Hello,

We look after fibre links in data centres. Our technicians need a hand-held push-to-clean pen for the end faces of MPO multi-fibre connectors. It must work dry and without batteries. We expect to take 50,000 a year, and will replace spent pens rather than refill them.

The pen must clean a connector that sits behind a panel adapter, and also a loose plug. Ferrules may be flat or angled at 8 degrees, with or without guide pins. One push of no more than 20 N should wipe the whole fibre row with unused material, and the user must be able to tell when the push is complete. We want at least 500 cleanings from a pen, and never more than 8 N on the ferrule.

The connectors follow IEC 61754-7. The adapter opening is 9.6 to 9.7 by 5.0 to 5.1 mm, and 5.7 to 5.9 mm over a keyway 3.4 to 3.6 mm wide. A loose plug's outer sleeve needs a mouth of 12.5 by 7.8 mm. The ferrule is at most 6.5 mm wide and stands 1 mm proud of its housing. Its 0.7 mm pins are at 4.6 mm centres and up to 3.3 mm long. The outer fibres are 2.75 mm apart.

Neighbouring cords leave only 11 by 14 mm around a port for the first 45 mm. Closed for storage, the pen should stay within 235 x 60 x 18 mm and 60 g. It lives in a tool bag and works from -10 to 50 °C, so dust must be kept off the wiping surface. It should survive a 100 N shove against a blocked port, and 10 N sideways at the tip.

An injection moulder will make it and assemble it by hand. Every moulding must leave the tool in its final shape, with no folding afterwards. No grease or mould release may come near the wiping material.

Regards

**Design reasoning**

**What 500 dry wipes ask for**

Each wipe needs unused material, so the pen has to carry a store and advance it. Separate swabs would need 500 pieces and a way to change them. A woven ribbon does the same job as one continuous piece.

The connector fixes its width. The fibre row is 2.75 + 0.125 = 2.9 mm wide over the glass, and the gap between the guide pins is 4.6 - 0.7 = 3.9 mm. A ribbon 3.4 mm wide covers the row by 0.26 mm a side and clears the pins by 0.25 mm.

At up to 11 mm a stroke, 500 strokes use 5.5 m. I carry 7 m, 0.12 mm thick. On a drum of 8.6 mm radius it winds to √(8.6² + 7000 × 0.12/π) = 18.5 mm.

**Reels behind a narrow neck**

Two 40 mm reels can't pass between the cords, so they sit in a flat housing behind a neck. The sliding nozzle body is 6.8 x 9.6 mm. With 0.2 mm of play a side and walls of 1.3 and 1.2 mm, the neck comes to 9.8 x 12.4 mm.

Stacking the reels on one axis would shorten the pen by 47.5 mm. However, two layers of 4.8 mm, a 1.8 mm gear, 2.3 mm pawls and two 1.5 mm floors already make 16.7 mm of the 18 allowed. The ribbon would also have to climb 4.8 mm between layers. Side by side, it stays at one level throughout.

**Limiting the feed as the roll grows**

The simplest drive turns the take-up reel directly on each push. With a 12 mm stroke and a 12 mm pinion radius it turns one radian. The reel has (18.9 - 9.5)/0.12 = 78 turns to give, which is only 490 strokes. A 15.3 mm pinion would cut the turn to 45 degrees, but the feed would still double from 7.5 to 14.8 mm as the roll grows.

Instead, the push draws the ribbon with a loop. The nozzle, stem and rack form one slider, and the rack carries a roller. The used ribbon runs round this roller and forward to the take-up reel, which two pawls lock. As the roller moves 12 mm away from the reel, ribbon is drawn over the head. The feed is the stroke less the head's retreat and the ratchet's backlash.

On the return, the rack turns a 30-tooth, module 0.8 pinion, which winds the loop in through a friction spring. The spring slips once the loop is tight. The ratchet has 40 teeth and I expect five a stroke at most, or 7.5 mm in a new pen, which gives at least 78 × 8 = 624 strokes. Even six a stroke would give 520.

**A face that suits flat and angled ferrules**

A rigid flat face on an 8 degree ferrule leaves a gap of 1.4 × tan 8° = 0.2 mm across its width, more than the ribbon's thickness. The head's face therefore leans 4 degrees and rocks on a waist 0.3 mm thick, so it needs to turn only 4 degrees either way.

The head spring has a rate of 1.1 N/mm and is fitted 2 mm short of its free length. It gives 2.2 N at rest and 5.5 N at the full 3 mm. A free ferrule pushes the head back 2.1 mm, where the spring gives 4.5 N. Two prongs on the nozzle then seat on the plug's housing and take any further push.

**Stroke, return and click**

The return spring is of 0.4 mm wire, 3.7 mm across, with 32 active coils. Its rate is 81,500 × 0.4⁴/(8 × 3.3³ × 32) = 0.227 N/mm, so it gives 4.8 N at rest and 7.5 N at the end. A rod runs through it, because a spring this slender would buckle.

A finger on the rack climbs a cam, drops off its end at 11 mm and strikes an anvil. That is the signal. At 12 mm the stem meets a foot on the case floor, so a harder shove bypasses the teeth. The stem bears on 2 × 1.1 × 2.8 = 6.2 mm², so 100 N gives 16 MPa.

**One cap for storage and loose plugs**

The nozzle copies the plug's housing, 9.54 x 4.94 mm, without the sleeve that would latch it. For a loose plug, the dust cap doubles as an adapter: its bore takes the nozzle from one end and the plug from the other. A lid closes its mouth and folds back 270 degrees, clear of the plug. A film hinge would have to be moulded open and folded, which the brief rules out, so the lid snaps onto two pins.

**Materials and moulds**

At 50,000 a year, steel injection moulds suit all the plastic pieces.

- **Case halves:** clear blue PC, which shows the ribbon that is left. Walls are 1.3 mm with 1 degree of draft, and both halves open at the seam.
- **Nozzle, stem, rack and take-up reel:** acetal, for sliding and for springy fingers.
- **Pinion and feed roller:** PA6, so that unlike plastics run together without grease.
- **Supply reel:** ABS.
- **Head, cap and lid:** PP, for the thin waist and the snaps.

Each reel has only one flange, so it needs no slides. Ribs in the case keep the open side of the rolls flat. The head's tool opens across its thickness, because the waist is recessed on both sides. The face's lean lets the parting line sit at its front edge, off the flat.

The friction spring is bent from 0.7 mm stainless wire, and the other two springs are coiled. The ribbon and the two 1.7 x 8 mm thread-forming screws are bought.

**Order of assembly**

1. Lay the rack in the lower case, then add the pinion, feed roller and friction spring.
2. Fit the take-up reel and the full supply reel.
3. Build the tip apart: stem, head spring, head, threaded ribbon, nozzle, return spring.
4. Drop the tip onto the rack's dowel, lead the ribbon round its guides and tape it to the take-up drum.
5. Close the upper case, whose ratchet ring springs the pawls in, and drive both screws.
6. Snap the lid onto the cap and push the cap over the nozzle.

**Check against the brief**

- **Size closed:** met, at 210.5 x 51.5 x 16 mm over the lid's ears and tab, within 235 x 60 x 18 mm.
- **Mass:** met, at 52 g of the 60 g allowed.
- **Room between cords:** met. The neck is 9.8 x 12.4 mm in a space of 11 x 14 mm, and 50 mm of nozzle and neck stay slim with the pen fully pushed, for the 45 mm asked.
- **Adapter fit:** met on nominal sizes only. The smallest opening leaves 0.06 mm in each direction, and the 3 mm key has 0.4 mm. At 50 °C acetal grows by 9.54 × 0.00011 × 30 = 0.03 mm, so the tip must be moulded at most 0.03 mm over size, or drawn smaller.
- **Loose plug:** met on nominal size, with a 9.65 x 5.05 mm bore and a 12.5 x 7.8 mm mouth. The moulder has yet to confirm ±0.05 mm in PP for a bore without draft, and the mouth may only err on the large side.
- **Guide pins:** met. The narrow part of the head is 3.9 mm long, for pins of 3.3 mm.
- **500 cleanings:** met by the count above.
- **Ferrule load:** met, at 5.5 N at most from the head spring, against 8 N.
- **Push under 20 N:** to be tested. I estimate 12 to 14 N at the click.
- **Flat and angled faces, -10 to 50 °C:** to be tested. The waist stiffens in the cold, and with unlucky friction the fibre row may be barely pressed at -10 °C. If so, the waist has to be thinner or closer to the face.
- **End-of-push signal:** to be tested for loudness.
- **100 N shove:** to be tested. The stop sees 16 MPa, and the tips of the nozzle's prongs 100/(2 × 2.4) = 21 MPa.
- **10 N sideways:** to be tested. At the neck's mouth the moment is 10 × 26 = 260 N mm, about 6 MPa in the nozzle's side walls. It grows to 10 × 76.5 = 765 N mm at the neck's root, where the case's stress is still to be worked out.
- **Dust:** to be tested. The cap and lid cover the tip, but the case has a lapped seam without a gasket, four small windows at its latches and 0.2 mm of play round the nozzle. Any of these that lets dust reach the ribbon has to be closed.
- **Whole fibre row:** met on width, with 3.4 mm of ribbon over 2.9 mm. Unused material is met too: less the head's retreat and a whole tooth on a full reel, 12 - 2.1 - 3.0 = 6.9 mm crosses the 1.4 mm face.
- **No folding, no grease:** met. Each moulding leaves the tool in its final shape, and no joint is greased. The moulder has to run the tools without release agent.

Three weak spots remain. The return needs an estimated 2.5 N of the spring's last 4.8 N, so friction could stall it, and first samples must show that it comes home, or the return spring must be stiffer. The reel winds in whole teeth, so some strokes use 11 mm of ribbon. The case's pegs are only 0.04 mm tight, which has to be tuned in the tool; the screws and latches do the holding.

design.py (build123d, millimetres) builds the pieces and their assembly, and ends with product, the parts list, where each made piece names the folder of its shop programs. Its other words: bodies: what moves as one, the first standing still; joins: how the copies of a body hold; joints: a tree, each at 0 in the pose drawn; after: joints that move first; holds_by: the pair that keeps a setting, or hand, or load; flexible: thin and springy; stops: copies that meet at the end of a range; couples: gears, screws, belts and cables; followers: pushed along until they touch; springs: their two ends; order: each copy with the way it comes from, and how far; show: about six seconds of the product at work; stands: false if it is held, hung or bolted down; comes_out: pulls right out; slings: cloth or cord fast to two bodies; in_place: wound, tied or threaded where it sits; limbs: a latch, tab or flap that bends as part of its piece; yearly: how many are made in a year; spec: the ratings, loads, sizes and flows of such a product; tools: tool points with their payload. Part 1 of 2:

FILE: design.py
"""Push-to-clean pen for MPO fibre connectors.

A push carries the rack's feed roller away from the locked take-up reel, which draws ribbon over the head:
the stroke, less the head's retreat and the ratchet's backlash.
On the return the pinion winds the loop in through a friction spring, five ratchet teeth at most, and the head draws fresh ribbon from the supply reel.

Long pieces are drawn in the pen's frame: x from the lid's face to the rear, the nozzle's axis at y = z = 0.
Reels, pinion, roller, rolls, springs and screws are drawn about their own axes.
"""
from math import acos, asin, atan2, cos, degrees, hypot, pi, radians, sin, tan

from build123d import *


DRAFT, FINE = 1, 0.6  # degrees: case walls; ribs, bores and small pieces
PLAY, RUN, FIT, SNUG, TIGHT = 0.2, 0.15, 0.1, 0.05, 0.02  # a side: gaps of pieces that pass, run, locate and nearly touch; overlap of pegs
STROKE, ROOT_ROUND, WELL_DEPTH = 12, 0.4, 0.3  # the push, the radius at the roots of springy fingers, and the wells of gates

# Case
LENGTH, FAR, NEAR, HALF = 209, 7.5, -43.5, 7.5
MOUTH, NECK_Y, NECK_Z = 37.5, 4.9, 6.2
SWELL, FLARE, BLEND_R = (90, 112), (88, 102), 30  # where the neck grows in height, and on its far side
SLANT, ROOT_R, TAIL_R, CORNER_R = 30, 8, 15, 25
WALL, FLOOR, NECK_FLOOR, RIB, TALL_RIB = 1.3, 1.5, 1.2, 1, 1.2
SEAM, LIP_W, LIP_H = 2, 0.6, 1.2
ROOF, NECK_ROOF, NECK_IN, RIB_Z, SOCKET_RIM = HALF - FLOOR, NECK_Z - NECK_FLOOR, NECK_Y - WALL, 2.3, 3.2
TAKE_UP, SUPPLY = (130, -19.5), (177.5, -18.5)
RING_R, PARTITION_R, PARTITION_ARC, GUIDE_R = 21, 24.3, (111, 243), 1.5
GRIP_AT, GRIP_L, GRIP_PITCH = (148.5, -10.3), 65, 6
PEGS, PEG_R, PEG_TOP, COLUMN, COLUMN_R = [(102, 4.8), (170, 4.8)], 0.9, 5.4, (152, -32), 1.8
LATCH_X, LATCH_W, LATCH_Z, LATCH_BARB, LEDGE_Y, LEDGE_X = 60, 3, 4, 0.4, 2.4, (56.3, 66)
SCREW_D, SCREW_L, SCREW_SEATS, PILOT_D, BOSS_R = 1.7, 8, (5.2, 3.7), 1.5, 2
NECK_SCREW, LUG_R, LUG_ANGLE, LUG_END_R = (105.5, -11.7), 27, 56, 2.6
FRONT_POST_R, REAR_POST_R, POST_TOP = 1.7, 2.9, 5.7
ROOT_RIB_Y, SEAT_X, SEAT_END, SEAT_Y = -9.5, 93, 97, 1.8  # the fork that seats the return spring
STOP_X, STOP_TOP = 91.5, -2  # its foot, which stops the slider both ways
RAIL_Y, RAIL_H, FRONT_REST_R, REAR_REST_R = -1.5, 0.9, 17, 15

# Ribbon and reels
RIBBON_W, RIBBON_T, CLEAN_R, USED_R = 3.4, 0.12, 18.5, 9.5
REEL_TOP = RIBBON_W / 2 + PLAY
FLANGE_R, FLANGE_Z, DRUM_R, BORE_R = 20, -REEL_TOP - RIB, 8.6, 7.6
RATCHET_N, RATCHET_TIP, RATCHET_ROOT, RATCHET_R, LEAD_IN = 40, 6.8, 7.3, 9, 0.7
SPOKE_Z, PAWL_ANGLE, PAWL_T, PAWL_ROOT, PAWL_TOP = 0.8, 4 * 360 / RATCHET_N, 0.8, -4.3, 4.2
PAWL_X, PAWL_Y = ((RATCHET_ROOT - FIT) * f(radians(PAWL_ANGLE)) for f in (cos, sin))
DETENT_N, DETENT_TIP, DETENT_ROOT, DETENT_GRIP, DETENT_TOP = 16, 5.3, 4.75, 0.4, -3.3
FINGER_R, FINGER_T, FINGER_H, FINGER_ARC = 6.1, 0.9, 1.75, 90

# Drive
MODULE, TEETH, PRESSURE, BACKLASH, GEAR_Z = 0.8, 30, 20, 0.14, (-5.8, -4)
PITCH_R = MODULE * TEETH / 2
TURN = degrees(STROKE / PITCH_R)
HUB_R, HUB_Z, PINION_GATE = 5.3, (-0.6, SPOKE_Z - PLAY), (5.6, 0)
WIRE, WIRE_FREE, LEG_Y, LEG_END, LEG_R = 0.7, 23, 1.9, 8.2, 1.4  # the friction spring is wound WIRE_FREE degrees tighter than it sits on the hub
COIL_R = HUB_R + WIRE / 2
COIL_GAP = degrees(asin((LEG_Y + LEG_R) / (COIL_R + LEG_R)))
LEG_X = (COIL_R + LEG_R) * cos(radians(COIL_GAP))

# Nozzle; its tip is the housing of the MPO plug of IEC 61754-7-1, without the sleeve that would lock it in
PLUG_W, PLUG_T, PLUG_NECK, PLUG_KEY, KEY_W, PLUG_CATCH = 9.54, 4.94, 8.44, 5.64, 3, 8
TIP_X, PRONG_L, PRONG_GAP, SHOULDER_X, NOZZLE_END = 11.5, 2, 6.9, 23, 44  # the prongs pass an MT ferrule, 6.5 at most, and seat on its plug's housing
NECK_X, NOZZLE_Y, NOZZLE_Z, TIP_LEAD = TIP_X + PLUG_CATCH, 3.4, NECK_ROOF - PLAY, 0.6
COLLAR_X, COLLAR_END, BLADE_Y, BLADE_Z, SOCKET_Z, NOZZLE_GATE = 23.5, 25, 1.6, 2.9, 3.8, (30, 0)
SNAP_X, SNAP_W, SNAP_H, SLIT_X, SLIT_Y = (41, 42.5), 1, 0.45, 38, (1.2, 1.8)

# Head; its land covers the 2.9 row of fibres and passes between the pins of an MT ferrule (0.7 at 4.6 centres, 3.3 long)
HEAD_X, LAND_W, GROOVE_W, HEAD_TRAVEL = 10.5, RIBBON_W, RIBBON_W + 2 * FIT, 3
NOSE_Y, NOSE_R, NOSE_LEAN = 0.7, 0.2, 4  # the face leans halfway between a flat and an 8 degree ferrule
WAIST_X, WAIST_L, WAIST_T, ROCK = 11.4, 2, 0.3, 4.5  # and rocks on a thin waist close behind it to lie on either
WAIST_Y, BLADE_X = -0.25, 14.4  # the waist lies toward the used run, whose pull would tip the nose
HEAD_GIVE = TIP_X + 1 - HEAD_X + RIBBON_T  # a free ferrule stands 1 proud of its housing
HEAD_SPRING = dict(wire=0.35, outer=2.5, active_coils=12, free_length=11, fitted_length=9)
SPIGOT_D, SPIGOT_L = 1.6, (HEAD_SPRING["fitted_length"] - HEAD_TRAVEL) / 2

# Stem and rack
RETURN_SPRING = dict(wire=0.4, outer=3.7, active_coils=32, free_length=52, fitted_length=31)
SPRING_X, SPRING_Z = SEAT_X - RETURN_SPRING["fitted_length"], 2.5
ROD_D, ROD_Y, ROD_END, ROD_LEAD = 2.6, 0.65, 96, 1  # the rod in the spring, whose flats run in the seat's fork
STEM_X, PLUG_Y = COLLAR_END + HEAD_SPRING["fitted_length"], 1.9
STEM_Y, STEM_WALL, STEM_TOP, RAMP_X, STEM_END, STEM_END_R = 2.85, 0.85, REEL_TOP, 61, 102, 2
BED_Z, SHELF_Y, SHELF_Z = SPRING_Z - RETURN_SPRING["outer"] / 2 - FIT, NOZZLE_Y - SNUG, -2  # what the spring and the ribbon's edge lie on
DOWEL_X, DOWEL_R, TONGUE_TOP = 99.6, 1.3, -3.2
PLATE_X, FIN_X, FIN_T, FIN_TOP, FIN_LUGS = 112, (102.3, 136.5), 1.2, 3.4, (114.5, 134)
GUIDE_PIN, GUIDE_PIN_R = (107, -0.2), 0.9
ROLLER, ROLLER_R, ROLLER_FLANGE_R, ROLLER_Z, AXLE_R = (144.5, -0.7), 2, 2.5, -GROOVE_W / 2 - 0.8, 1  # the feed roller
CLICK_X, CLICK_Y, CLICK_T, CLICK_Z, CLICK_AT = (126, 138), 4.35, 1, -4.7, STROKE - 1
CLICK_RAMP, CLICK_TIP = 1.1, 0.2  # slant and blunt end of the click's pin and cam

# Guide cap; its bore is the MPO adapter of IEC 61754-7-1, whose 0.1 of tolerance leaves no room for draft, with opposed keyways and a mouth for the plug's sleeve
PORT_W, PORT_T, PORT_KEY, KEYWAY_W, SLEEVE_W, SLEEVE_T, FUNNEL_X = 9.65, 5.05, 5.8, 3.5, 12.5, 7.8, (4.6, 6)
LID_T, CAP_Y, CAP_Z = 1.3, 4.8, 8
CAP_X = LID_T + SNUG
HOOK_ROOT, HOOK_W, HOOK_T, HOOK_L, HOOK_ROOM = 13, 4.2, 1.3, 2.8, 0.8
POCKET_X, POCKET_L, POCKET_W, POCKET_Z, POCKET_DEPTH = 11, 6.8, 2, 2.8, 0.8
HINGE, HINGE_D, KNUCKLE_R, EAR_R = (0, -CAP_Y), 1.4, 0.9, 1.5  # a film hinge can't be moulded shut, so pins take its place
STEP_X, STEP_Z, LID_EDGE = 4, 7.1, KNUCKLE_R + RUN - CAP_Y
LIP_Z, LIP_ROOT, LIP_SLIT, RIDGE_H, PIN_RAMP = STEP_Z + SNUG, 0.5, 0.7, 0.3, 0.55  # slits free the lips, which spring over the pins
LID_SWING, CATCH_X, CATCH_L, CATCH_H = 270, 7.5, 1.8, 0.8  # the lid folds back flat on the cap's side, clear of the plug
TAB_X, TAB_R, TAB_ARC = 12, 7, 45
AXIS_Z = CAP_Z


def polar(r, angle, about=(0, 0)):
    return about[0] + r * cos(radians(angle)), about[1] + r * sin(radians(angle))


def slant_x(centre, r, y):
    """x at y of the slanted edge that lies r behind a centre."""
    return centre[0] + r / cos(radians(SLANT)) - (y - centre[1]) * tan(radians(SLANT))


def face_x(y):
    """x at y of the head's leaning face."""
    return HEAD_X + (y + NOSE_Y) * tan(radians(NOSE_LEAN))


def narrowed(size, length):
    """A half width, so far further along its draft."""
    return size - length * tan(radians(FINE))


def ramp_y(x):
    """Half the width at x of the stem's wedge, which the ribbon runs along."""
    return PLUG_Y + (STEM_Y - PLUG_Y) * (x - STEM_X) / (RAMP_X - STEM_X)


def socket_z(x):
    """Half the height at x of the nozzle's socket."""
    return narrowed(SOCKET_Z, NOZZLE_END - x)


def level(z):
    return Plane.XY.offset(z)


def span(x0, x1, y0, y1, mode=Mode.ADD):
    """A rectangle given by its limits."""
    with Locations(((x0 + x1) / 2, (y0 + y1) / 2)):
        Rectangle(abs(x1 - x0), abs(y1 - y0), mode=mode)


def disc(centre, r, hole=0):
    with Locations(centre):
        Circle(r)
        if hole:
            Circle(hole, mode=Mode.SUBTRACT)


def symmetric(*side, mode=Mode.ADD):
    """An outline given by the corners of its upper half, in rising x."""
    Polygon(*[(x, -y) for x, y in side], *side[::-1], align=None, mode=mode)


def arc_band(r, width, start, end, centre=(0, 0)):
    """A strip along an arc."""
    with BuildSketch() as band:
        disc(centre, r + width / 2, r - width / 2)
        Polygon(centre, *[polar(2 * (r + width), start + (end - start) * k / 2, centre) for k in range(3)], align=None, mode=Mode.INTERSECT)
    return band.sketch


def duct(*rows):
    """A straight-sided body along x through rectangles: x, half the width, half the height."""
    with BuildPart() as body:
        for x, y, z in rows:
            with BuildSketch(Plane.YZ.offset(x)):
                Rectangle(2 * y, 2 * z)
        loft(ruled=True)
    return body.part


def gate_well(centre, z):
    """A dimple in an underside, which keeps the gate's stub off the face that runs."""
    with BuildPart() as well:
        with BuildSketch(level(z)):
            disc(centre, 1.2)
        extrude(amount=WELL_DEPTH, taper=30)
    return well.part


TAIL = (LENGTH - TAIL_R, NEAR + TAIL_R)
CORNER = (slant_x(TAIL, TAIL_R - CORNER_R, FAR - CORNER_R), FAR - CORNER_R)
SCREWS = [NECK_SCREW, polar(LUG_R, LUG_ANGLE, CORNER)]
GUIDE_ANGLE = 180 - degrees(asin((STEM_Y - GUIDE_R - SUPPLY[1]) / PARTITION_R))
GUIDE, PARTITION_END = (polar(PARTITION_R, angle, SUPPLY) for angle in (GUIDE_ANGLE, PARTITION_ARC[1]))
LATCH_SLOT = (LATCH_X - LATCH_W / 2 - FIT, LATCH_X + LATCH_W / 2 + FIT)


def case_plan(inset=0):
    """The case's outline at the seam, run on past the mouth."""
    front_r = TAKE_UP[1] - NEAR
    corners = {(slant_x(TAKE_UP, -front_r, -NECK_Y), -NECK_Y): ROOT_R, (slant_x(TAKE_UP, -front_r, NEAR), NEAR): front_r,
               (slant_x(TAIL, TAIL_R, NEAR), NEAR): TAIL_R, (slant_x(TAIL, TAIL_R, FAR), FAR): CORNER_R,
               (FLARE[1], FAR): BLEND_R, (FLARE[0], NECK_Y): BLEND_R}
    with BuildSketch() as plan:
        Polygon((MOUTH - 5, NECK_Y), (MOUTH - 5, -NECK_Y), *corners, align=None)
        for corner, r in corners.items():
            fillet(plan.vertices().sort_by_distance(corner)[0], r)
        if inset:
            offset(amount=-inset)
    return plan.sketch


def case_form(side, inset, neck, body, edge_r):
    """The plan drafted away from the seam, up (1) or down (-1), to a face that swells from the neck to the body."""
    with BuildPart() as form:
        with BuildSketch(level(SEAM)):
            add(case_plan(inset))
        extrude(amount=side * 2 * HALF, taper=DRAFT)
        with BuildSketch(Plane.XZ) as profile:
            Polygon((0, SEAM), (LENGTH + 5, SEAM), (LENGTH + 5, side * body), (SWELL[1], side * body), (SWELL[0], side * neck), (0, side * neck), align=None)
            fillet(profile.vertices().filter_by_position(Axis.X, *SWELL), BLEND_R)
        extrude(amount=FAR - NEAR, both=True, mode=Mode.INTERSECT)
        face = form.faces().filter_by(lambda f: side * f.normal_at().Z > 0.9)
        walls = form.faces().filter_by(lambda f: abs(f.normal_at().Z) < 0.1 and f.center().X > MOUTH)
        fillet(set(face.edges()) & set(walls.edges()), edge_r)
    return form.part


def case_room(side):
    return case_form(side, WALL, NECK_ROOF, ROOF, 0.4)


def case_shell(side, lug_z):
    """What both halves share: the shell, the screw lug and the grip lines."""
    with BuildPart() as shell:
        add(case_form(side, 0, NECK_Z, HALF, 1))
        with BuildSketch(level(SEAM)) as lug:
            with Locations(Location(CORNER, LUG_ANGLE)):
                Polygon((LUG_R - 6, -11.3), (LUG_R + 3.5, 0), (LUG_R - 6, 11.3), align=None)
            fillet(lug.vertices().sort_by_distance(SCREWS[1])[0], LUG_END_R + FIT)
        extrude(amount=lug_z - SEAM, taper=DRAFT)
        add(case_room(side), mode=Mode.SUBTRACT)
        split(bisect_by=Plane((MOUTH, 0, SEAM), z_dir=(1, 0, -side * tan(radians(DRAFT)))))
        with BuildSketch(level(side * HALF)):
            with Locations([(GRIP_AT[0] + k * GRIP_PITCH * tan(radians(SLANT)), GRIP_AT[1] - k * GRIP_PITCH) for k in range(4)]):
                Rectangle(GRIP_L, 0.6)
        extrude(amount=side * 0.15, taper=30)
    return shell.part


def lower_pockets():
    """Openings from below: the windows under the neck's latches, and the cored reel posts"""
    with BuildPart() as pockets:
        with BuildSketch(level(LATCH_Z)):
            for s in (-1, 1):
                span(*LATCH_SLOT, s * (LEDGE_Y + FIT), s * (NECK_IN + SNUG))
        extrude(amount=-LATCH_Z - HALF - 1, taper=-FINE)
        for centre, r, top in ((TAKE_UP, FRONT_POST_R - 0.9, -1), (SUPPLY, REAR_POST_R - 1.2, POST_TOP - 1.2)):
            with BuildSketch(level(-HALF - 1)):
                disc(centre, r)
            extrude(amount=top + HALF + 1, taper=FINE)
    return pockets.part


def pilot_holes():
    with BuildPart() as holes:
        with BuildSketch(level(SEAM)):
            with Locations(SCREWS):
                Circle(PILOT_D / 2)
        extrude(amount=PLAY - ROOF - SEAM, taper=FINE)
    return holes.part


def lap_rebate():
    """Room for the upper half's lip, between the latches."""
    with BuildPart() as rebate:
        with BuildSketch(level(SEAM)):
            add(case_plan(WALL - LIP_W - FIT))
            add(case_plan(WALL + FIT), mode=Mode.SUBTRACT)
            span(LATCH_X - LATCH_W / 2, LATCH_X + LATCH_W / 2, NEAR, FAR, Mode.SUBTRACT)
        extrude(amount=-LIP_H - SNUG, taper=DRAFT)
    return rebate.part


def make_lower_case():
    with BuildPart() as case:
        add(case_shell(-1, SEAM - FLOOR))
        with BuildSketch(Plane.YZ.offset(LATCH_X)):  # latches that hold the neck shut
            top, barb = NECK_ROOF - PLAY, NECK_IN - LATCH_BARB
            Polygon((NECK_IN, SEAM), (NECK_Y, SEAM), (NECK_Y - SNUG, top), (NECK_IN + FIT, top), (barb, LATCH_Z + 0.15), (barb, LATCH_Z), (NECK_IN, LATCH_Z), align=None)
            mirror(about=Plane.YZ)
        extrude(amount=LATCH_W / 2, both=True)
        with BuildSketch(level(-ROOF)):  # detent ring that drags on the supply reel
            Polygon(*[polar(DETENT_TIP if k % 2 else DETENT_ROOT, k * 180 / DETENT_N, SUPPLY) for k in range(2 * DETENT_N)], align=None)
            with Locations(SUPPLY):
                Circle(REAR_POST_R + 1, mode=Mode.SUBTRACT)
        extrude(amount=ROOF + DETENT_TOP, taper=FINE)
        with BuildSketch(Plane.XZ.shift_origin((SUPPLY[0], 0, DETENT_TOP)).offset(-SUPPLY[1])):  # its lead-in
            Polygon((DETENT_ROOT - FIT, 0), (DETENT_TIP + SNUG, -LEAD_IN), (DETENT_TIP + SNUG, 0), align=None)
        revolve(axis=Axis((*SUPPLY, 0), (0, 0, 1)), mode=Mode.SUBTRACT)
        with BuildSketch(level(-ROOF)):  # reel posts
            disc(TAKE_UP, FRONT_POST_R)
            disc(SUPPLY, REAR_POST_R)
        extrude(amount=ROOF + POST_TOP, taper=FINE)
        with BuildSketch(level(-ROOF)):  # thrust ring under the pinion
            disc(TAKE_UP, 4, 3)
        extrude(amount=ROOF + GEAR_Z[0])
        with BuildSketch(level(-ROOF)):  # rests under the flanges
            add(arc_band(FRONT_REST_R, RIB, 180, 360, TAKE_UP))
            disc(SUPPLY, REAR_REST_R, REAR_REST_R - RIB)
        extrude(amount=ROOF + FLANGE_Z - SNUG, taper=FINE)
        with BuildSketch(level(RIB_Z - PLAY)):  # partition between clean and used ribbon
            add(arc_band(PARTITION_R, RIB, GUIDE_ANGLE, PARTITION_ARC[1], SUPPLY))
        extrude(amount=-ROOF - RIB_Z, taper=-FINE)
        with BuildSketch(level(-ROOF)):  # guide of the clean run, and the column's peg
            disc(GUIDE, GUIDE_R)
            disc(COLUMN, COLUMN_R + TIGHT, COLUMN_R - TALL_RIB)
        extrude(amount=ROOF + RIB_Z - PLAY, taper=FINE)
        with BuildSketch(level(-ROOF)):  # rail under the rack
            span(PLATE_X + 1, ROLLER[0] + STROKE, RAIL_Y - RIB / 2, RAIL_Y + RIB / 2)
        extrude(amount=RAIL_H)
        with BuildSketch(level(-ROOF)):  # the click's pin climbs this cam's near side, drops off its end onto the anvil, and returns along its far side
            x, near, far = CLICK_X[1] + CLICK_AT, CLICK_Y - CLICK_T / 2, CLICK_Y + CLICK_T / 2
            Polygon((x - 4.5, far), (x - 4.5, far - CLICK_TIP), (x - 1.5, near), (x, near), (x, near + CLICK_TIP), (x - CLICK_RAMP, far), align=None)
            span(x + 0.6, x + 2.4, far + SNUG, FAR - WALL)
        extrude(amount=ROOF + CLICK_Z - PLAY)
        with BuildSketch(level(STOP_TOP)):  # fork that seats the spring
            for s in (-1, 1):
                span(SEAT_X - SNUG, SEAT_END - PLAY, s * (ROD_Y + RUN), s * SEAT_Y)
        extrude(amount=NOZZLE_Z - STOP_TOP, taper=FINE)
        with BuildSketch(level(-ROOF)):  # its foot takes the hand's force close to the floor
            span(STOP_X, SEAT_END, -SEAT_Y, SEAT_Y)
            span(STOP_X + TALL_RIB, SEAT_END - TALL_RIB, -ROD_Y, ROD_Y, Mode.SUBTRACT)
        extrude(amount=ROOF + STOP_TOP)
        with BuildSketch(level(-ROOF)):  # rib across the neck's root
            span(SEAT_END, SEAT_END + TALL_RIB, ROOT_RIB_Y, -NECK_IN)
        extrude(amount=ROOF - 1, taper=FINE)
        with BuildSketch(level(-ROOF - PLAY)):  # screw boss, the pegs' posts and the partition's tie to the wall
            disc(NECK_SCREW, BOSS_R)
            with Locations([(x, y + PLAY) for x, y in PEGS]):
                RectangleRounded(2.4, 2.8, 0.8)
            span(PARTITION_END[0] - RIB, PARTITION_END[0] + PLAY, NEAR + RIB, PARTITION_END[1] + 0.4)
        extrude(amount=ROOF + PLAY + SEAM, taper=FINE)
        with BuildSketch(level(-ROOF)):  # gussets
            with Locations(NECK_SCREW), PolarLocations(2.5, 4, 45):
                Rectangle(2, TALL_RIB)
        extrude(amount=3, taper=FINE)
        with BuildSketch(level(SEAM)):  # pegs
            with Locations(PEGS):
                Circle(PEG_R + TIGHT)
        extrude(amount=PEG_TOP - SEAM, taper=FINE)
        with BuildSketch(level(SEAM - FLOOR)):  # boss under the lug
            disc(SCREWS[1], LUG_END_R)
        extrude(amount=-HALF, taper=DRAFT)
        add([pilot_holes(), lower_pockets(), lap_rebate()], mode=Mode.SUBTRACT)
    return case.part


def upper_pockets():
    """Openings from above: the screw's recess and the windows over the neck's latches."""
    with BuildPart() as pockets:
        with BuildSketch(level(SCREW_SEATS[0])):
            disc(NECK_SCREW, BOSS_R)
        extrude(amount=3, taper=-DRAFT)
        with BuildSketch(level(LATCH_Z - FIT)):
            for s in (-1, 1):
                span(*LATCH_SLOT, s * (NECK_IN - LATCH_BARB - PLAY), s * (NECK_IN + LATCH_BARB))
        extrude(amount=4, taper=-FINE)
    return pockets.part


def latch_notches():
    """Room for the lower half's latches."""
    with BuildPart() as notches:
        with BuildSketch(level(SEAM - LIP_H)):
            for s in (-1, 1):
                span(*LATCH_SLOT, s * (NECK_IN - SNUG), s * (NECK_Y + 0.5))
        extrude(amount=NECK_ROOF - SNUG - SEAM + LIP_H)
    return notches.part

def ratchet_pocket():
    """Inner teeth, one flank square to the pawls, that let the take-up reel turn anticlockwise only; their lead-in springs the pawls in as the case is closed."""
    tooth = ((RATCHET_ROOT, 0), (RATCHET_TIP, 0.4), (RATCHET_TIP, 0.5))
    with BuildPart() as pocket:
        for z in (RIB_Z, ROOF):
            with BuildSketch(level(z)):
                Polygon(*[polar(narrowed(r, z - PAWL_TOP), (k + f) * 360 / RATCHET_N, TAKE_UP) for k in range(RATCHET_N) for r, f in tooth], align=None)
        loft(ruled=True)
        with Locations((*TAKE_UP, RIB_Z)):
            Cone(RATCHET_ROOT + RUN, RATCHET_TIP - SNUG, LEAD_IN + FIT, align=(Align.CENTER, Align.CENTER, Align.MIN))
    return pocket.part


def make_upper_case():
    with BuildPart() as case:
        add(case_shell(1, SCREW_SEATS[1]))
        with BuildSketch(level(SEAM)):  # lip of the lapped seam, which also stiffens the neck
            add(case_plan(WALL - LIP_W))
            add(case_plan(WALL), mode=Mode.SUBTRACT)
            span(0, MOUTH, NEAR, FAR, Mode.SUBTRACT)
        extrude(amount=-LIP_H, taper=DRAFT)
        with BuildSketch(level(STEM_TOP + PLAY)):  # ledges for the latches, which carry the walls past their notches
            for s in (-1, 1):
                span(*LEDGE_X, s * LEDGE_Y, s * (NECK_IN + FIT))
        extrude(amount=NECK_ROOF - STEM_TOP)
        for centre, hub_r in ((TAKE_UP, RATCHET_R), (SUPPLY, REAR_POST_R + 1.1)):  # rings and spokes that keep the rolls flat
            with BuildSketch(level(RIB_Z)):
                disc(centre, RING_R, RING_R - RIB)
                disc(centre, hub_r, REAR_POST_R + FIT)
            extrude(amount=ROOF - RIB_Z, taper=-DRAFT)
            with BuildSketch(level(RIB_Z)):
                with Locations(centre), PolarLocations((RING_R + hub_r - RIB) / 2, 4, 45):
                    Rectangle(RING_R - hub_r, RIB)
            extrude(amount=ROOF - RIB_Z, taper=-DRAFT)
        add(ratchet_pocket(), mode=Mode.SUBTRACT)
        with BuildSketch(level(RIB_Z)):  # partition
            add(arc_band(PARTITION_R, RIB, *PARTITION_ARC, SUPPLY))
        extrude(amount=ROOF - RIB_Z, taper=-DRAFT)
        with BuildSketch(level(ROOF)):  # its tie to the wall, and the pegs' sockets
            span(PARTITION_END[0] - RIB, PARTITION_END[0] + PLAY, NEAR + RIB, PARTITION_END[1] + 0.4)
            for peg in PEGS:
                disc(peg, PEG_R + RIB)
        extrude(amount=SOCKET_RIM - ROOF, taper=FINE)
        with BuildSketch(level(SEAM)):
            with Locations(PEGS):
                Circle(PEG_R)
        extrude(amount=PEG_TOP + PLAY - SEAM, taper=FINE, mode=Mode.SUBTRACT)
        with BuildSketch(level(ROOF)):  # rib across the neck's root, over the spring's rod
            span(SEAT_END, SEAT_END + RIB, ROOT_RIB_Y, FAR - FLOOR)
        extrude(amount=SPRING_Z + ROD_D / 2 + PLAY - ROOF, taper=FINE)
        with BuildSketch(level(ROOF)):  # socket of the front post, and the rail beside the rack's lugs
            disc(TAKE_UP, FRONT_POST_R + RIB, FRONT_POST_R)
            span(PEGS[0][0] + 5, PEGS[1][0] - 10, STEM_Y + FIT, STEM_Y + FIT + RIB)
        extrude(amount=PAWL_TOP + 2 * PLAY - ROOF)
        with BuildSketch(level(ROOF)):  # column, pressed on its peg to hold the wide side shut
            disc(COLUMN, COLUMN_R + TALL_RIB)
        extrude(amount=-ROOF - SEAM, taper=FINE)
        with BuildSketch(level(-ROOF)):
            disc(COLUMN, COLUMN_R)
        extrude(amount=2 * ROOF, taper=FINE, mode=Mode.SUBTRACT)
        for r, z in ((BOSS_R + 1.2, SCREW_SEATS[0] - WALL), (BOSS_R, SEAM)):  # screw boss
            with BuildSketch(level(z)):
                disc(NECK_SCREW, r)
            extrude(amount=ROOF + PLAY - z, taper=-DRAFT)
        with Locations([(*screw, HALF) for screw in SCREWS]):
            Hole(SCREW_D / 2 + FIT, HALF - SEAM)
        add([upper_pockets(), latch_notches()], mode=Mode.SUBTRACT)
    return case.part


def nozzle_bore():
    """From the front: the head's guide, a tapered socket for its collar and the stem, and channels for the ribbon"""
    y, z, deep = BLADE_Y + SNUG, BLADE_Z + SNUG, 2 * RIBBON_T + SNUG
    with BuildPart() as bore:
        add(duct((TIP_X, narrowed(y, COLLAR_X - TIP_X), narrowed(z, COLLAR_X - TIP_X)), (COLLAR_X, y, z)))
        add(duct((COLLAR_X, y, socket_z(COLLAR_X)), *[(x, ramp_y(x) + TIGHT, socket_z(x)) for x in (STEM_X, NOZZLE_END)]))
        add(duct((COLLAR_X, y, REEL_TOP), *[(x, ramp_y(x) + deep, narrowed(REEL_TOP, COLLAR_X - x)) for x in (STEM_X, NOZZLE_END)]))
    return bore.part


def nozzle_notch():
    """Room for the ferrule between two prongs."""
    with BuildPart() as notch:
        with BuildSketch(Plane.XZ):
            symmetric((TIP_X - 1, PRONG_GAP / 2 + SNUG), (TIP_X + PRONG_L, PRONG_GAP / 2))
        extrude(amount=NOZZLE_Y + 1, both=True)
    return notch.part


def make_nozzle():
    top, step, end = PLUG_W / 2, (PLUG_W - PLUG_NECK) / 2, SHOULDER_X + 1
    key_x, key_y = TIP_X + PRONG_L, PLUG_T / 2 - PLUG_KEY
    with BuildPart() as nozzle:
        with BuildSketch():  # the plug's flats, with a lead-in
            symmetric((TIP_X, PLUG_T / 2 - TIP_LEAD), (TIP_X + 2 * TIP_LEAD, PLUG_T / 2), (end, PLUG_T / 2))
        extrude(amount=top + 1, both=True, taper=FINE)
        with BuildSketch():  # its round ends, likewise
            Polygon((TIP_X - 1, 0), (end + 1, 0), (end + 1, top), (TIP_X + 1, top), (TIP_X - 1, top - 1), align=None)
        revolve(axis=Axis.X, mode=Mode.INTERSECT)
        with BuildSketch(Plane.XZ):  # its neck, where the cap's hooks rest
            symmetric((0, top + step), (NECK_X - step, top + step), (NECK_X + step, PLUG_NECK / 2), (end + 1, PLUG_NECK / 2))
        extrude(amount=PLUG_T, both=True, mode=Mode.INTERSECT)
        with BuildSketch():  # its key
            Polygon((key_x, 0), (key_x, key_y + TIP_LEAD), (key_x + 2 * TIP_LEAD, key_y), (end, key_y), (end, 0), align=None)
        extrude(amount=KEY_W / 2, both=True)
        with BuildSketch():  # body
            span(SHOULDER_X, NOZZLE_END, -NOZZLE_Y, NOZZLE_Y)
        extrude(amount=NOZZLE_Z, both=True, taper=FINE)
        fillet(nozzle.edges().filter_by(Axis.X).filter_by(lambda e: abs(e.center().Z) > NOZZLE_Z - FIT and e.center().X > end), 0.7)
        add([nozzle_bore(), nozzle_notch(), gate_well(NOZZLE_GATE, -NOZZLE_Z)], mode=Mode.SUBTRACT)
        for s in (-1, 1):  # tongues with windows for the stem's barbs; the socket's sides and corners stay whole
            with BuildSketch(level(s * NOZZLE_Z)):
                span(SNAP_X[0] - PLAY, SNAP_X[1] + SNUG, -SNAP_W / 2 - FIT, SNAP_W / 2 + FIT)
                for y in (-1, 1):
                    span(SLIT_X, NOZZLE_END, y * SLIT_Y[0], y * SLIT_Y[1])
            extrude(amount=-s * NOZZLE_Z / 2, mode=Mode.SUBTRACT)
    return nozzle.part


def make_head():
    nose = NOSE_Y + NOSE_R
    rear = nose + (PLUG_Y - nose) * (COLLAR_END - HEAD_X) / (STEM_X - HEAD_X) - TIGHT
    front_y, front_z = (narrowed(size, COLLAR_X - BLADE_X - 0.5) for size in (BLADE_Y, BLADE_Z))
    with BuildPart() as head:
        add(duct((BLADE_X, front_y - 0.3, front_z - 0.4), (BLADE_X + 0.5, front_y, front_z), (COLLAR_X, BLADE_Y, BLADE_Z)))  # blade
        add(duct(*[(x, narrowed(BLADE_Y, COLLAR_X - x), socket_z(x) - SNUG) for x in (COLLAR_X, COLLAR_END)]))  # collar
        with BuildSketch():  # grooves that centre the ribbon
            span(BLADE_X, COLLAR_END, -NOZZLE_Y, NOZZLE_Y)
        extrude(amount=GROOVE_W / 2, both=True, mode=Mode.SUBTRACT)
        with BuildSketch() as plan:  # the face between two rounds, the waist, and the ribbon's bed
            Polygon((face_x(nose), nose), (face_x(-nose), -nose), (COLLAR_END, -rear), (COLLAR_END, rear), align=None)
            fillet(plan.vertices().sort_by(Axis.X)[:2], NOSE_R)
            with Locations([(WAIST_X + WAIST_L / 2, WAIST_Y + s * (WAIST_T / 2 + 1)) for s in (-1, 1)]):
                RectangleRounded(WAIST_L, 2, NOSE_R, mode=Mode.SUBTRACT)
        extrude(amount=GROOVE_W / 2, both=True)
        with BuildSketch(Plane.XZ):  # land
            for s in (-1, 1):
                span(HEAD_X - 1, BLADE_X, s * LAND_W / 2, s * NOZZLE_Z)
        extrude(amount=NOZZLE_Y, both=True, mode=Mode.SUBTRACT)
        with BuildSketch(Plane.YZ.offset(COLLAR_END)):
            Circle(SPIGOT_D / 2)
        extrude(amount=SPIGOT_L, taper=DRAFT)
    return head.part


def stem_pockets():
    """Openings from below: cored pockets, the slot under the spring's rod, and the slot for its seat, whose ends stop the stroke"""
    with BuildPart() as pockets:
        for x0, x1, y, top in ((STEM_X + WALL, SNAP_X[0] - FIT, 0.7, STEM_TOP + 0.7), (SNAP_X[1] + FIT, NOZZLE_END + WALL, 0.7, STEM_TOP + 0.7),
                               (NOZZLE_END + WALL, SPRING_X - WALL, 0.9, NOZZLE_Z - WALL), (SPRING_X, SEAT_END, ROD_Y + SNUG, BED_Z),
                               (STOP_X - STROKE + SNUG, SEAT_END - SNUG, STEM_Y - STEM_WALL, BED_Z)):
            with BuildSketch(level(top)):
                span(x0, x1, -y, y)
            extrude(amount=-top - NECK_ROOF, taper=-FINE)
    return pockets.part


def make_stem():
    channel, flange = STEM_Y - STEM_WALL, NOZZLE_END + TALL_RIB
    plug = [(x, socket_z(x) - TIGHT) for x in (STEM_X + 0.6, NOZZLE_END)]
    with BuildPart() as stem:
        for top in (NOZZLE_Z, -NOZZLE_Z):
            with BuildSketch(level(SHELF_Z)) as plan:  # wedge and side walls, which the ribbon runs along
                symmetric((STEM_X, PLUG_Y), (RAMP_X, STEM_Y), (STEM_END, STEM_Y))
                fillet(plan.vertices().sort_by_distance((STEM_END, -STEM_Y))[0], STEM_END_R)
            extrude(amount=top - SHELF_Z, taper=FINE)
        with BuildSketch(Plane.XZ):  # its front is a plug in the nozzle
            symmetric((STEM_X - FIT, plug[0][1] - 0.4), *plug, (NOZZLE_END, NOZZLE_Z), (STEM_END + 1, NOZZLE_Z))
        extrude(amount=NECK_Y, both=True, mode=Mode.INTERSECT)
        with BuildSketch(level(STEM_TOP)):  # above the ribbon, a block between the nozzle and the return spring is left; its sloped shoulders pass the case's ledges
            span(NOZZLE_END, STEM_END + 1, -NECK_Y, NECK_Y)
            symmetric((NOZZLE_END, ramp_y(NOZZLE_END)), (flange, channel), (SPRING_X, channel), mode=Mode.SUBTRACT)
        extrude(amount=NOZZLE_Z, mode=Mode.SUBTRACT)
        with BuildSketch(level(SHELF_Z)):  # shelves under the ribbon, which bear on the neck's sides
            span(flange, SEAT_END - 1, -SHELF_Y, SHELF_Y)
        extrude(amount=-NOZZLE_Z - SHELF_Z, taper=FINE)
        chamfer(stem.edges().filter_by(Axis.X).filter_by(lambda e: abs(e.center().Y) > STEM_Y + PLAY and e.center().Z < SHELF_Z - 1), 0.3)
        with BuildSketch(Plane.XZ):  # barbs
            symmetric((SNAP_X[0], SOCKET_Z - FIT), (SNAP_X[1] - 0.4, SOCKET_Z + SNAP_H), (SNAP_X[1], SOCKET_Z + SNAP_H))
        extrude(amount=SNAP_W / 2, both=True)
        with BuildSketch(Plane.YZ.offset(STEM_X + FIT)):
            Circle(SPIGOT_D / 2)
        extrude(amount=-SPIGOT_L - FIT)
        with BuildSketch(level(BED_Z)):  # channel for the return spring, open at the rear
            span(SPRING_X, STEM_END + 1, -channel, channel)
        extrude(amount=STEM_TOP - BED_Z, mode=Mode.SUBTRACT)
        with BuildSketch(Plane.YZ.offset(SPRING_X)):  # rod through the whole spring
            with Locations((0, SPRING_Z)):
                Circle(ROD_D / 2)
                Rectangle(2 * ROD_Y, ROD_D + 1, mode=Mode.INTERSECT)
        extrude(amount=ROD_END - SPRING_X)
        with BuildSketch(Plane.XZ.shift_origin((ROD_END, 0, SPRING_Z + ROD_D / 2))):  # its sloped end slips under the case's rib, however the stem pitches
            Polygon((-4 * ROD_LEAD, ROD_LEAD), (0, -ROD_LEAD), (0, ROD_LEAD), align=None)
        extrude(amount=ROD_D / 2, both=True, mode=Mode.SUBTRACT)
        add(stem_pockets(), mode=Mode.SUBTRACT)
        with BuildSketch(level(TONGUE_TOP)):  # step over the rack's tongue
            span(SEAT_END - 0.5, STEM_END + 1, -NECK_Y, NECK_Y)
        extrude(amount=-NOZZLE_Z, mode=Mode.SUBTRACT)
        with Locations((DOWEL_X, 0, BED_Z)):
            Hole(DOWEL_R)
    return stem.part


def make_rack():
    pitch, line = pi * MODULE, TAKE_UP[1] + PITCH_R
    root, tip, lean = line + 1.25 * MODULE, line - MODULE, tan(radians(PRESSURE))
    teeth = [(TAKE_UP[0] + (k + 0.5) * pitch + s * ((pitch - BACKLASH) / 4 + (y - line) * lean), y)
             for k in range(-7, 2) for s, y in ((-1, root), (-1, tip), (1, tip), (1, root))]
    (x0, x1), near, far = CLICK_X, CLICK_Y - CLICK_T / 2, CLICK_Y + CLICK_T / 2
    pin_end = [(x1 + CLICK_RAMP, near), (x1 + 2 * CLICK_RAMP, near), (x1 + 2 * CLICK_RAMP, near + CLICK_TIP), (x1 + CLICK_RAMP, far)]
    with BuildPart() as rack:
        with BuildSketch(level(GEAR_Z[0])):  # toothed plate
            end_r = ROLLER_R + PLAY
            Polygon((PLATE_X, STEM_Y), (PLATE_X, root + 3), *teeth, *[polar(end_r, a, ROLLER) for a in (-55, 90)], (FIN_X[1], ROLLER[1] + end_r), (FIN_X[1], STEM_Y), align=None)
            disc(ROLLER, end_r + SNUG)
        extrude(amount=GEAR_Z[1] - GEAR_Z[0])
        with BuildSketch(level(-ROOF)):  # groove for the case's rail
            span(PLATE_X, ROLLER[0] + STROKE, RAIL_Y - RIB / 2 - FIT, RAIL_Y + RIB / 2 + FIT)
        extrude(amount=RAIL_H + FIT, mode=Mode.SUBTRACT)
        with BuildSketch(level(-NOZZLE_Z)):  # tongue under the stem
            front, rear = SEAT_END + 0.4, PLATE_X + 1
            span(front, rear, -STEM_Y, STEM_Y)
        extrude(amount=TONGUE_TOP + NOZZLE_Z)
        with BuildSketch(level(TONGUE_TOP)):  # dowel, loose in the stem and kept there by the case
            disc((DOWEL_X, 0), DOWEL_R - FIT)
        extrude(amount=BED_Z - FIT - TONGUE_TOP, taper=FINE)
        with BuildSketch(level(GEAR_Z[1])):  # fin between the clean and the used run
            span(*FIN_X, STEM_Y - FIN_T, STEM_Y)
        extrude(amount=ROOF - GEAR_Z[1], taper=FINE)
        with BuildSketch(Plane.XZ):  # its two lugs slide under the roof
            span(FIN_X[0] - 1, FIN_X[1] + 1, FIN_TOP, HALF)
            with Locations([(x, FIN_TOP) for x in FIN_LUGS]):
                Circle(ROOF - PLAY - FIN_TOP, mode=Mode.SUBTRACT)
        extrude(amount=-FAR, mode=Mode.SUBTRACT)
        for centre, r, bottom, top in ((GUIDE_PIN, GUIDE_PIN_R, GEAR_Z[1], FIN_TOP), (ROLLER, ROLLER_R - PLAY, GEAR_Z[1], ROLLER_Z), (ROLLER, AXLE_R, ROLLER_Z, FIN_TOP)):
            with BuildSketch(level(bottom)):  # guide pin, and the roller's pedestal and axle
                disc(centre, r)
            extrude(amount=top - bottom, taper=FINE)
        with BuildSketch(level(GEAR_Z[1])):  # shelf under the clean run
            span(FIN_X[0], x0 - 1, STEM_Y - PLAY, SHELF_Y)
        extrude(amount=SHELF_Z - GEAR_Z[1])
        with BuildSketch(level(CLICK_Z)) as finger:  # click finger
            Polygon((x0 - 2, STEM_Y - PLAY), (x0, STEM_Y - PLAY), (x0, near), *pin_end, (x0 - 2, far), align=None)
            fillet(finger.vertices().sort_by_distance((x0, near))[0], ROOT_ROUND)
        extrude(amount=SHELF_Z - CLICK_Z)
        with BuildSketch(level(CLICK_Z)):  # its pin, slanted at both ends
            Polygon((x1, far), (x1, far - CLICK_TIP), *pin_end, align=None)
        extrude(amount=GEAR_Z[0] - CLICK_Z)
    return rack.part


def roller_bore():
    with BuildPart() as bore:
        with BuildSketch(level(ROLLER_Z)):
            Circle(AXLE_R + FIT)
        extrude(amount=POST_TOP - ROLLER_Z, taper=FINE)
    return bore.part


def make_roller():
    """Its flanges keep the ribbon level, and its long hub, under the roof, keeps it on its axle"""
    edge, rim = GROOVE_W / 2, GROOVE_W / 2 + PLAY
    with BuildPart() as roller:
        with BuildSketch(Plane.XZ):
            Polygon((0, ROLLER_Z), (ROLLER_FLANGE_R, ROLLER_Z), (ROLLER_FLANGE_R, -rim), (ROLLER_R, -edge), (ROLLER_R, edge), (ROLLER_FLANGE_R, rim),
                    (ROLLER_FLANGE_R, -ROLLER_Z), (ROLLER_R, -ROLLER_Z), (ROLLER_R - FIT, POST_TOP), (0, POST_TOP), align=None)
        revolve(axis=Axis.Z)
        add(roller_bore(), mode=Mode.SUBTRACT)
    return roller.part


def pinion_bore():
    with BuildPart() as bore:
        with BuildSketch(level(GEAR_Z[0])):
            Circle(FRONT_POST_R + RUN)
        extrude(amount=SPOKE_Z - GEAR_Z[0], taper=FINE)
    return bore.part


def make_pinion():
    base, tip, root = PITCH_R * cos(radians(PRESSURE)), PITCH_R + MODULE, PITCH_R - 1.25 * MODULE

    def flank(r):
        """Half the tooth's angle at radius r of its involute."""
        a, p = acos(base / r), radians(PRESSURE)
        return degrees(pi / 2 / TEETH - BACKLASH / 4 / PITCH_R + tan(p) - p - tan(a) + a)

    radii = [base + (tip - base) * k / 4 for k in range(5)]
    with BuildSketch() as tooth:
        with BuildLine():
            a, b = (Spline([polar(r, s * flank(r)) for r in radii]) for s in (-1, 1))
            Line(a @ 1, b @ 1)
            Polyline(a @ 0, polar(root - PLAY, -flank(base)), polar(root - PLAY, flank(base)), b @ 0)
        make_face()
    with BuildPart() as pinion:
        with BuildSketch(level(GEAR_Z[0])):
            Circle(root)
            with PolarLocations(0, TEETH, 90):
                add(tooth.sketch)
        extrude(amount=GEAR_Z[1] - GEAR_Z[0])
        with BuildSketch(level(GEAR_Z[1])):  # shoulder under the friction spring, and the boss that carries the take-up reel
            disc((0, 0), HUB_R + 0.5, HUB_R - RIB)
        extrude(amount=HUB_Z[0] - GEAR_Z[1], taper=FINE)
        with BuildSketch(level(GEAR_Z[1])):
            Circle(FRONT_POST_R + RUN + RIB)
        extrude(amount=SPOKE_Z - GEAR_Z[1], taper=FINE)
        with BuildSketch(level(HUB_Z[0])):  # hub that the spring grips, with a lead-in
            disc((0, 0), HUB_R, HUB_R - RIB + SNUG)
        extrude(amount=HUB_Z[1] - HUB_Z[0])
        chamfer(pinion.edges(Select.LAST).group_by(Axis.Z)[-1].sort_by(SortBy.LENGTH)[-1], 0.4)
        add([pinion_bore(), gate_well(PINION_GATE, GEAR_Z[0])], mode=Mode.SUBTRACT)
    return pinion.part


def make_friction_spring():
    """A wire ring that grips the pinion's hub. The reel's lug between its legs eases it open, so that it slips at 16 to 19 N mm either way"""
    with BuildPart() as spring:
        with BuildLine() as path:
            Line((LEG_END, LEG_Y), (LEG_X, LEG_Y))
            TangentArc((LEG_X, LEG_Y), polar(COIL_R, COIL_GAP), tangent=(-1, 0))
            CenterArc((0, 0), COIL_R, COIL_GAP, 360 - 2 * COIL_GAP)
            TangentArc((LEG_X, -LEG_Y), polar(COIL_R, -COIL_GAP), tangent=(-1, 0))
            Line((LEG_X, -LEG_Y), (LEG_END, -LEG_Y))
        with BuildSketch(Plane((LEG_END, LEG_Y, 0), z_dir=(-1, 0, 0))):
            Circle(WIRE / 2)
        sweep(path=path.wire())
    return spring.part


def drum_bore():
    with BuildPart() as bore:
        with BuildSketch(level(FLANGE_Z)):
            Circle(BORE_R)
        extrude(amount=REEL_TOP - FLANGE_Z, taper=FINE)
    return bore.part

def reel_blank():
    """Flange and drum, open through."""
    with BuildPart() as reel:
        with BuildSketch(level(FLANGE_Z)):
            Circle(FLANGE_R)
        extrude(amount=RIB)
        with BuildSketch(level(FLANGE_Z)):
            Circle(DRUM_R)
        extrude(amount=REEL_TOP - FLANGE_Z, taper=FINE)
        add(drum_bore(), mode=Mode.SUBTRACT)
    return reel.part


def leg_slits():
    """Two flared slits in the take-up drum for the friction spring's legs"""
    with BuildPart() as slits:
        with BuildSketch(level(HUB_Z[1])):
            for s in (-1, 1):
                span(LEG_X, DRUM_R, s * (LEG_Y - WIRE / 2), s * (LEG_Y + WIRE))
        extrude(amount=FLANGE_Z - HUB_Z[1], taper=-5)
    return slits.part


def make_take_up_reel():
    inner = PAWL_Y - PAWL_T
    with BuildPart() as reel:
        add(reel_blank())
        with BuildSketch(level(SPOKE_Z)):  # spokes
            Rectangle(2 * DRUM_R, 2 * LEG_Y - WIRE)
            with PolarLocations(0, 2):
                span(PAWL_ROOT - RIB, PAWL_ROOT, 0, DRUM_R)
            Circle(BORE_R + PLAY, mode=Mode.INTERSECT)
            Circle(FRONT_POST_R + RIB)
        extrude(amount=REEL_TOP - SPOKE_Z)
        with BuildSketch(level(SPOKE_Z)):  # lug between the friction spring's legs
            span(LEG_X + FIT, BORE_R + PLAY, WIRE / 2 - LEG_Y, LEG_Y - WIRE / 2)
        extrude(amount=-REEL_TOP - SPOKE_Z)
        with BuildSketch(level(REEL_TOP)) as pawls:  # hub and two pawls, straight struts that take the teeth on their blunt ends
            Circle(FRONT_POST_R + RIB)
            with PolarLocations(0, 2):
                buttress = [(PAWL_ROOT - 0.6, PAWL_Y), (-6.1, 2), (-6.1, 0), (0, 0), (PAWL_ROOT, 2)]
                Polygon(*buttress, (PAWL_ROOT, inner), (PAWL_X - FIT, inner), (PAWL_X, PAWL_Y), align=None)
            fillet([pawls.vertices().sort_by_distance((s * PAWL_ROOT, s * inner))[0] for s in (-1, 1)], ROOT_ROUND)
        extrude(amount=PAWL_TOP - REEL_TOP)
        Hole(FRONT_POST_R + SNUG)
        add(leg_slits(), mode=Mode.SUBTRACT)
    return reel.part


def finger_windows():
    """The openings in the supply reel's top through which its drag fingers are moulded."""
    with BuildPart() as windows:
        with BuildSketch(level(DETENT_TOP)):
            with PolarLocations(0, 2):
                add(arc_band(FINGER_R - 0.35, FINGER_T + 1, 0, FINGER_ARC + 8))
        extrude(amount=REEL_TOP - DETENT_TOP, taper=-FINE)
    return windows.part


def make_supply_reel():
    bottom = DETENT_TOP - FINGER_H
    with BuildPart() as reel:
        add(reel_blank())
        with BuildSketch(level(REEL_TOP)):
            Circle(BORE_R + PLAY)
        extrude(amount=-TALL_RIB)
        with BuildSketch(level(REEL_TOP)):  # hub
            Circle(REAR_POST_R + 1.2)
        extrude(amount=FLANGE_Z + PLAY - REEL_TOP, taper=FINE)
        with BuildSketch(level(REEL_TOP)):
            Circle(REAR_POST_R + SNUG)
        extrude(amount=-2 * ROOF, taper=-FINE, mode=Mode.SUBTRACT)
        with BuildSketch(level(bottom)):  # roots of the drag fingers
            with PolarLocations(0, 2):
                span(FINGER_R - FINGER_T / 2 - SNUG, DRUM_R - PLAY, -1.2, SNUG)
        extrude(amount=REEL_TOP - RIB / 2 - bottom, taper=-FINE)
        with BuildSketch(level(bottom)):  # drag fingers
            with PolarLocations(0, 2):
                add(arc_band(FINGER_R, FINGER_T, -4, FINGER_ARC + 6))
            with PolarLocations(DETENT_TIP - DETENT_GRIP, 2, FINGER_ARC):
                Polygon((0, -0.1), (0.9, -0.55), (0.9, 0.55), (0, 0.1), align=None)
        extrude(amount=DETENT_TOP - bottom)
        add(finger_windows(), mode=Mode.SUBTRACT)
    return reel.part


def cap_bore(end):
    """From the front (-1): the adapter's mouth, funnel, bore and keyway. From the rear (1): the nozzle's keyway and lead-in, and the room round the hooks."""
    out, key = NECK_X + end * 40, -end * (PORT_KEY - PORT_T / 2)
    with BuildPart() as bore:
        with BuildSketch(Plane.XZ):
            span(NECK_X + 0.6, out, -PORT_W / 2, PORT_W / 2)
        extrude(amount=PORT_T / 2, both=True)
        with BuildSketch():
            span(TIP_X - end * 0.3, out, -end * PORT_T / 2, key)
        extrude(amount=KEYWAY_W / 2, both=True)
        if end < 0:
            with BuildSketch(Plane.YZ.offset(FUNNEL_X[0])):
                RectangleRounded(SLEEVE_T, SLEEVE_W, 1.5)
            extrude(amount=out - FUNNEL_X[0], taper=-FINE)
            with BuildSketch(Plane.YZ.offset(FUNNEL_X[0])):
                RectangleRounded(SLEEVE_T, SLEEVE_W, 1.5)
            extrude(amount=FUNNEL_X[1] - FUNNEL_X[0], taper=45)
            with BuildSketch(Plane.XZ):  # lead-in of the keyway
                symmetric((FUNNEL_X[0], KEYWAY_W / 2 + 1), (FUNNEL_X[1] + 1, KEYWAY_W / 2))
            extrude(amount=-key)
        else:
            with BuildSketch(Plane.YZ.offset(HOOK_ROOT)):
                for s in (-1, 1):
                    span(-HOOK_W / 2 - HOOK_ROOM, HOOK_W / 2 + HOOK_ROOM, s * (PORT_W / 2 - PLAY), s * (PORT_W / 2 + HOOK_T + HOOK_ROOM))
            extrude(amount=out - HOOK_ROOT, taper=-FINE)
            with BuildSketch():
                symmetric((SHOULDER_X - 2 * TIP_LEAD, PORT_T / 2 - FIT), (SHOULDER_X, PORT_T / 2 + 0.4), (out, PORT_T / 2 + 0.4))
            extrude(amount=PORT_W / 2, both=True)
    return bore.part


def make_guide_cap():
    inner, rest = PORT_W / 2, PLUG_NECK / 2 + FIT
    with BuildPart() as cap:
        with BuildSketch(Plane.XZ.offset(CAP_Y)):
            symmetric((CAP_X, STEP_Z), (STEP_X, STEP_Z), (STEP_X, CAP_Z), (SHOULDER_X, CAP_Z))
        extrude(amount=-2 * CAP_Y, taper=FINE)
        fillet(cap.edges().filter_by(Axis.X).filter_by(lambda e: abs(e.center().Y) > CAP_Y - FIT and abs(e.center().Z) > STEP_Z + 0.5), 0.5)
        with BuildSketch():  # groove for the lid's catch
            span(CATCH_X - SNUG, CATCH_X + CATCH_L, CAP_Y - CATCH_H - SNUG, CAP_Y)
        extrude(amount=CAP_Z, both=True, mode=Mode.SUBTRACT)
        with BuildSketch():  # knuckle and pins
            disc(HINGE, KNUCKLE_R)
            span(HINGE[0], CAP_X + FIT, -CAP_Y, KNUCKLE_R - CAP_Y)
        extrude(amount=STEP_Z, both=True)
        with Locations(HINGE):
            Cylinder(HINGE_D / 2, 2 * (CAP_Z - FIT))
        chamfer(cap.edges().filter_by(lambda e: e.center().X < KNUCKLE_R and abs(e.center().Z) > CAP_Z - 2 * FIT), 0.25)
        for s in (-1, 1):  # collars that the lid's ridges ride on
            with BuildSketch(level(s * STEP_Z)):
                add(arc_band(EAR_R - 0.5, 1, -90, 0, HINGE))
            extrude(amount=-s * (LIP_SLIT - 2 * SNUG))
        add([cap_bore(-1), cap_bore(1)], mode=Mode.SUBTRACT)
        with BuildSketch(Plane.XZ):  # hooks that rest in the nozzle's neck
            Polygon((HOOK_ROOT - 0.5, inner), (NECK_X, inner), (NECK_X + inner - rest, rest), (NECK_X + HOOK_L / 2, rest), (NECK_X + HOOK_L, inner + PLAY),
                    (NECK_X + HOOK_L, inner + HOOK_T - FIT), (HOOK_ROOT - 0.5, inner + HOOK_T), align=None)
            mirror(about=Plane.XZ)
        extrude(amount=HOOK_W / 2, both=True)
        with BuildSketch(Plane.XZ.offset(CAP_Y)):  # pockets beside the keyway
            with Locations([(POCKET_X + POCKET_L / 2, s * POCKET_Z) for s in (-1, 1)]):
                Rectangle(POCKET_L, POCKET_W)
        extrude(amount=-POCKET_DEPTH, taper=DRAFT, mode=Mode.SUBTRACT)
    return cap.part


def make_lid():
    inner, outer, crest, lip_end = CAP_Y + SNUG, CAP_Y + SNUG + LID_T, CAP_Y - CATCH_H, STEP_X - PLAY
    barb = [(CATCH_X, inner), (CATCH_X, crest), (CATCH_X + 0.4, crest), (CATCH_X + CATCH_L, inner)]
    with BuildPart() as lid:
        with BuildSketch() as plan:  # plate, and the arm with its catch and finger tab
            Polygon((0, LID_EDGE), (LID_T, LID_EDGE), (LID_T, inner), *barb, (TAB_X, inner), (TAB_X, outer), (0, outer), align=None)
            fillet(plan.vertices().sort_by_distance((0, outer))[0], 0.8)
            add(arc_band(TAB_R, LID_T, -90, TAB_ARC - 90, (TAB_X, inner + LID_T / 2 + TAB_R)))
        extrude(amount=CAP_Z, both=True, taper=FINE)
        for s in (-1, 1):
            with BuildSketch(level(s * LIP_Z)):  # slit
                span(-1, STEP_X, -CAP_Y, LIP_ROOT)
            extrude(amount=-s * LIP_SLIT, mode=Mode.SUBTRACT)
            with BuildSketch(level(s * LIP_Z)):  # dust lip, which carries an ear of the hinge
                span(FIT, lip_end, -CAP_Y, crest - PLAY)
                disc(HINGE, EAR_R, HINGE_D / 2 + SNUG)
            extrude(amount=s * (CAP_Z - LIP_Z))
            with BuildSketch(Plane.XZ.offset(CAP_Y)):  # its ramp for the pin
                Polygon((lip_end - 2 * PIN_RAMP, s * LIP_Z), (lip_end, s * LIP_Z), (lip_end, s * (LIP_Z + PIN_RAMP)), align=None)
            extrude(amount=-HINGE_D, mode=Mode.SUBTRACT)
            with BuildSketch(Plane.YZ.offset(-KNUCKLE_R - SNUG)):  # ridge that drops behind the knuckle and holds the lid open
                Polygon(*[(HINGE[1] + y, s * (LIP_Z - h)) for y, h in ((-0.45, 0), (-FIT, RIDGE_H), (FIT, RIDGE_H), (0.45, 0))], align=None)
            extrude(amount=-0.45)
    return lid.part
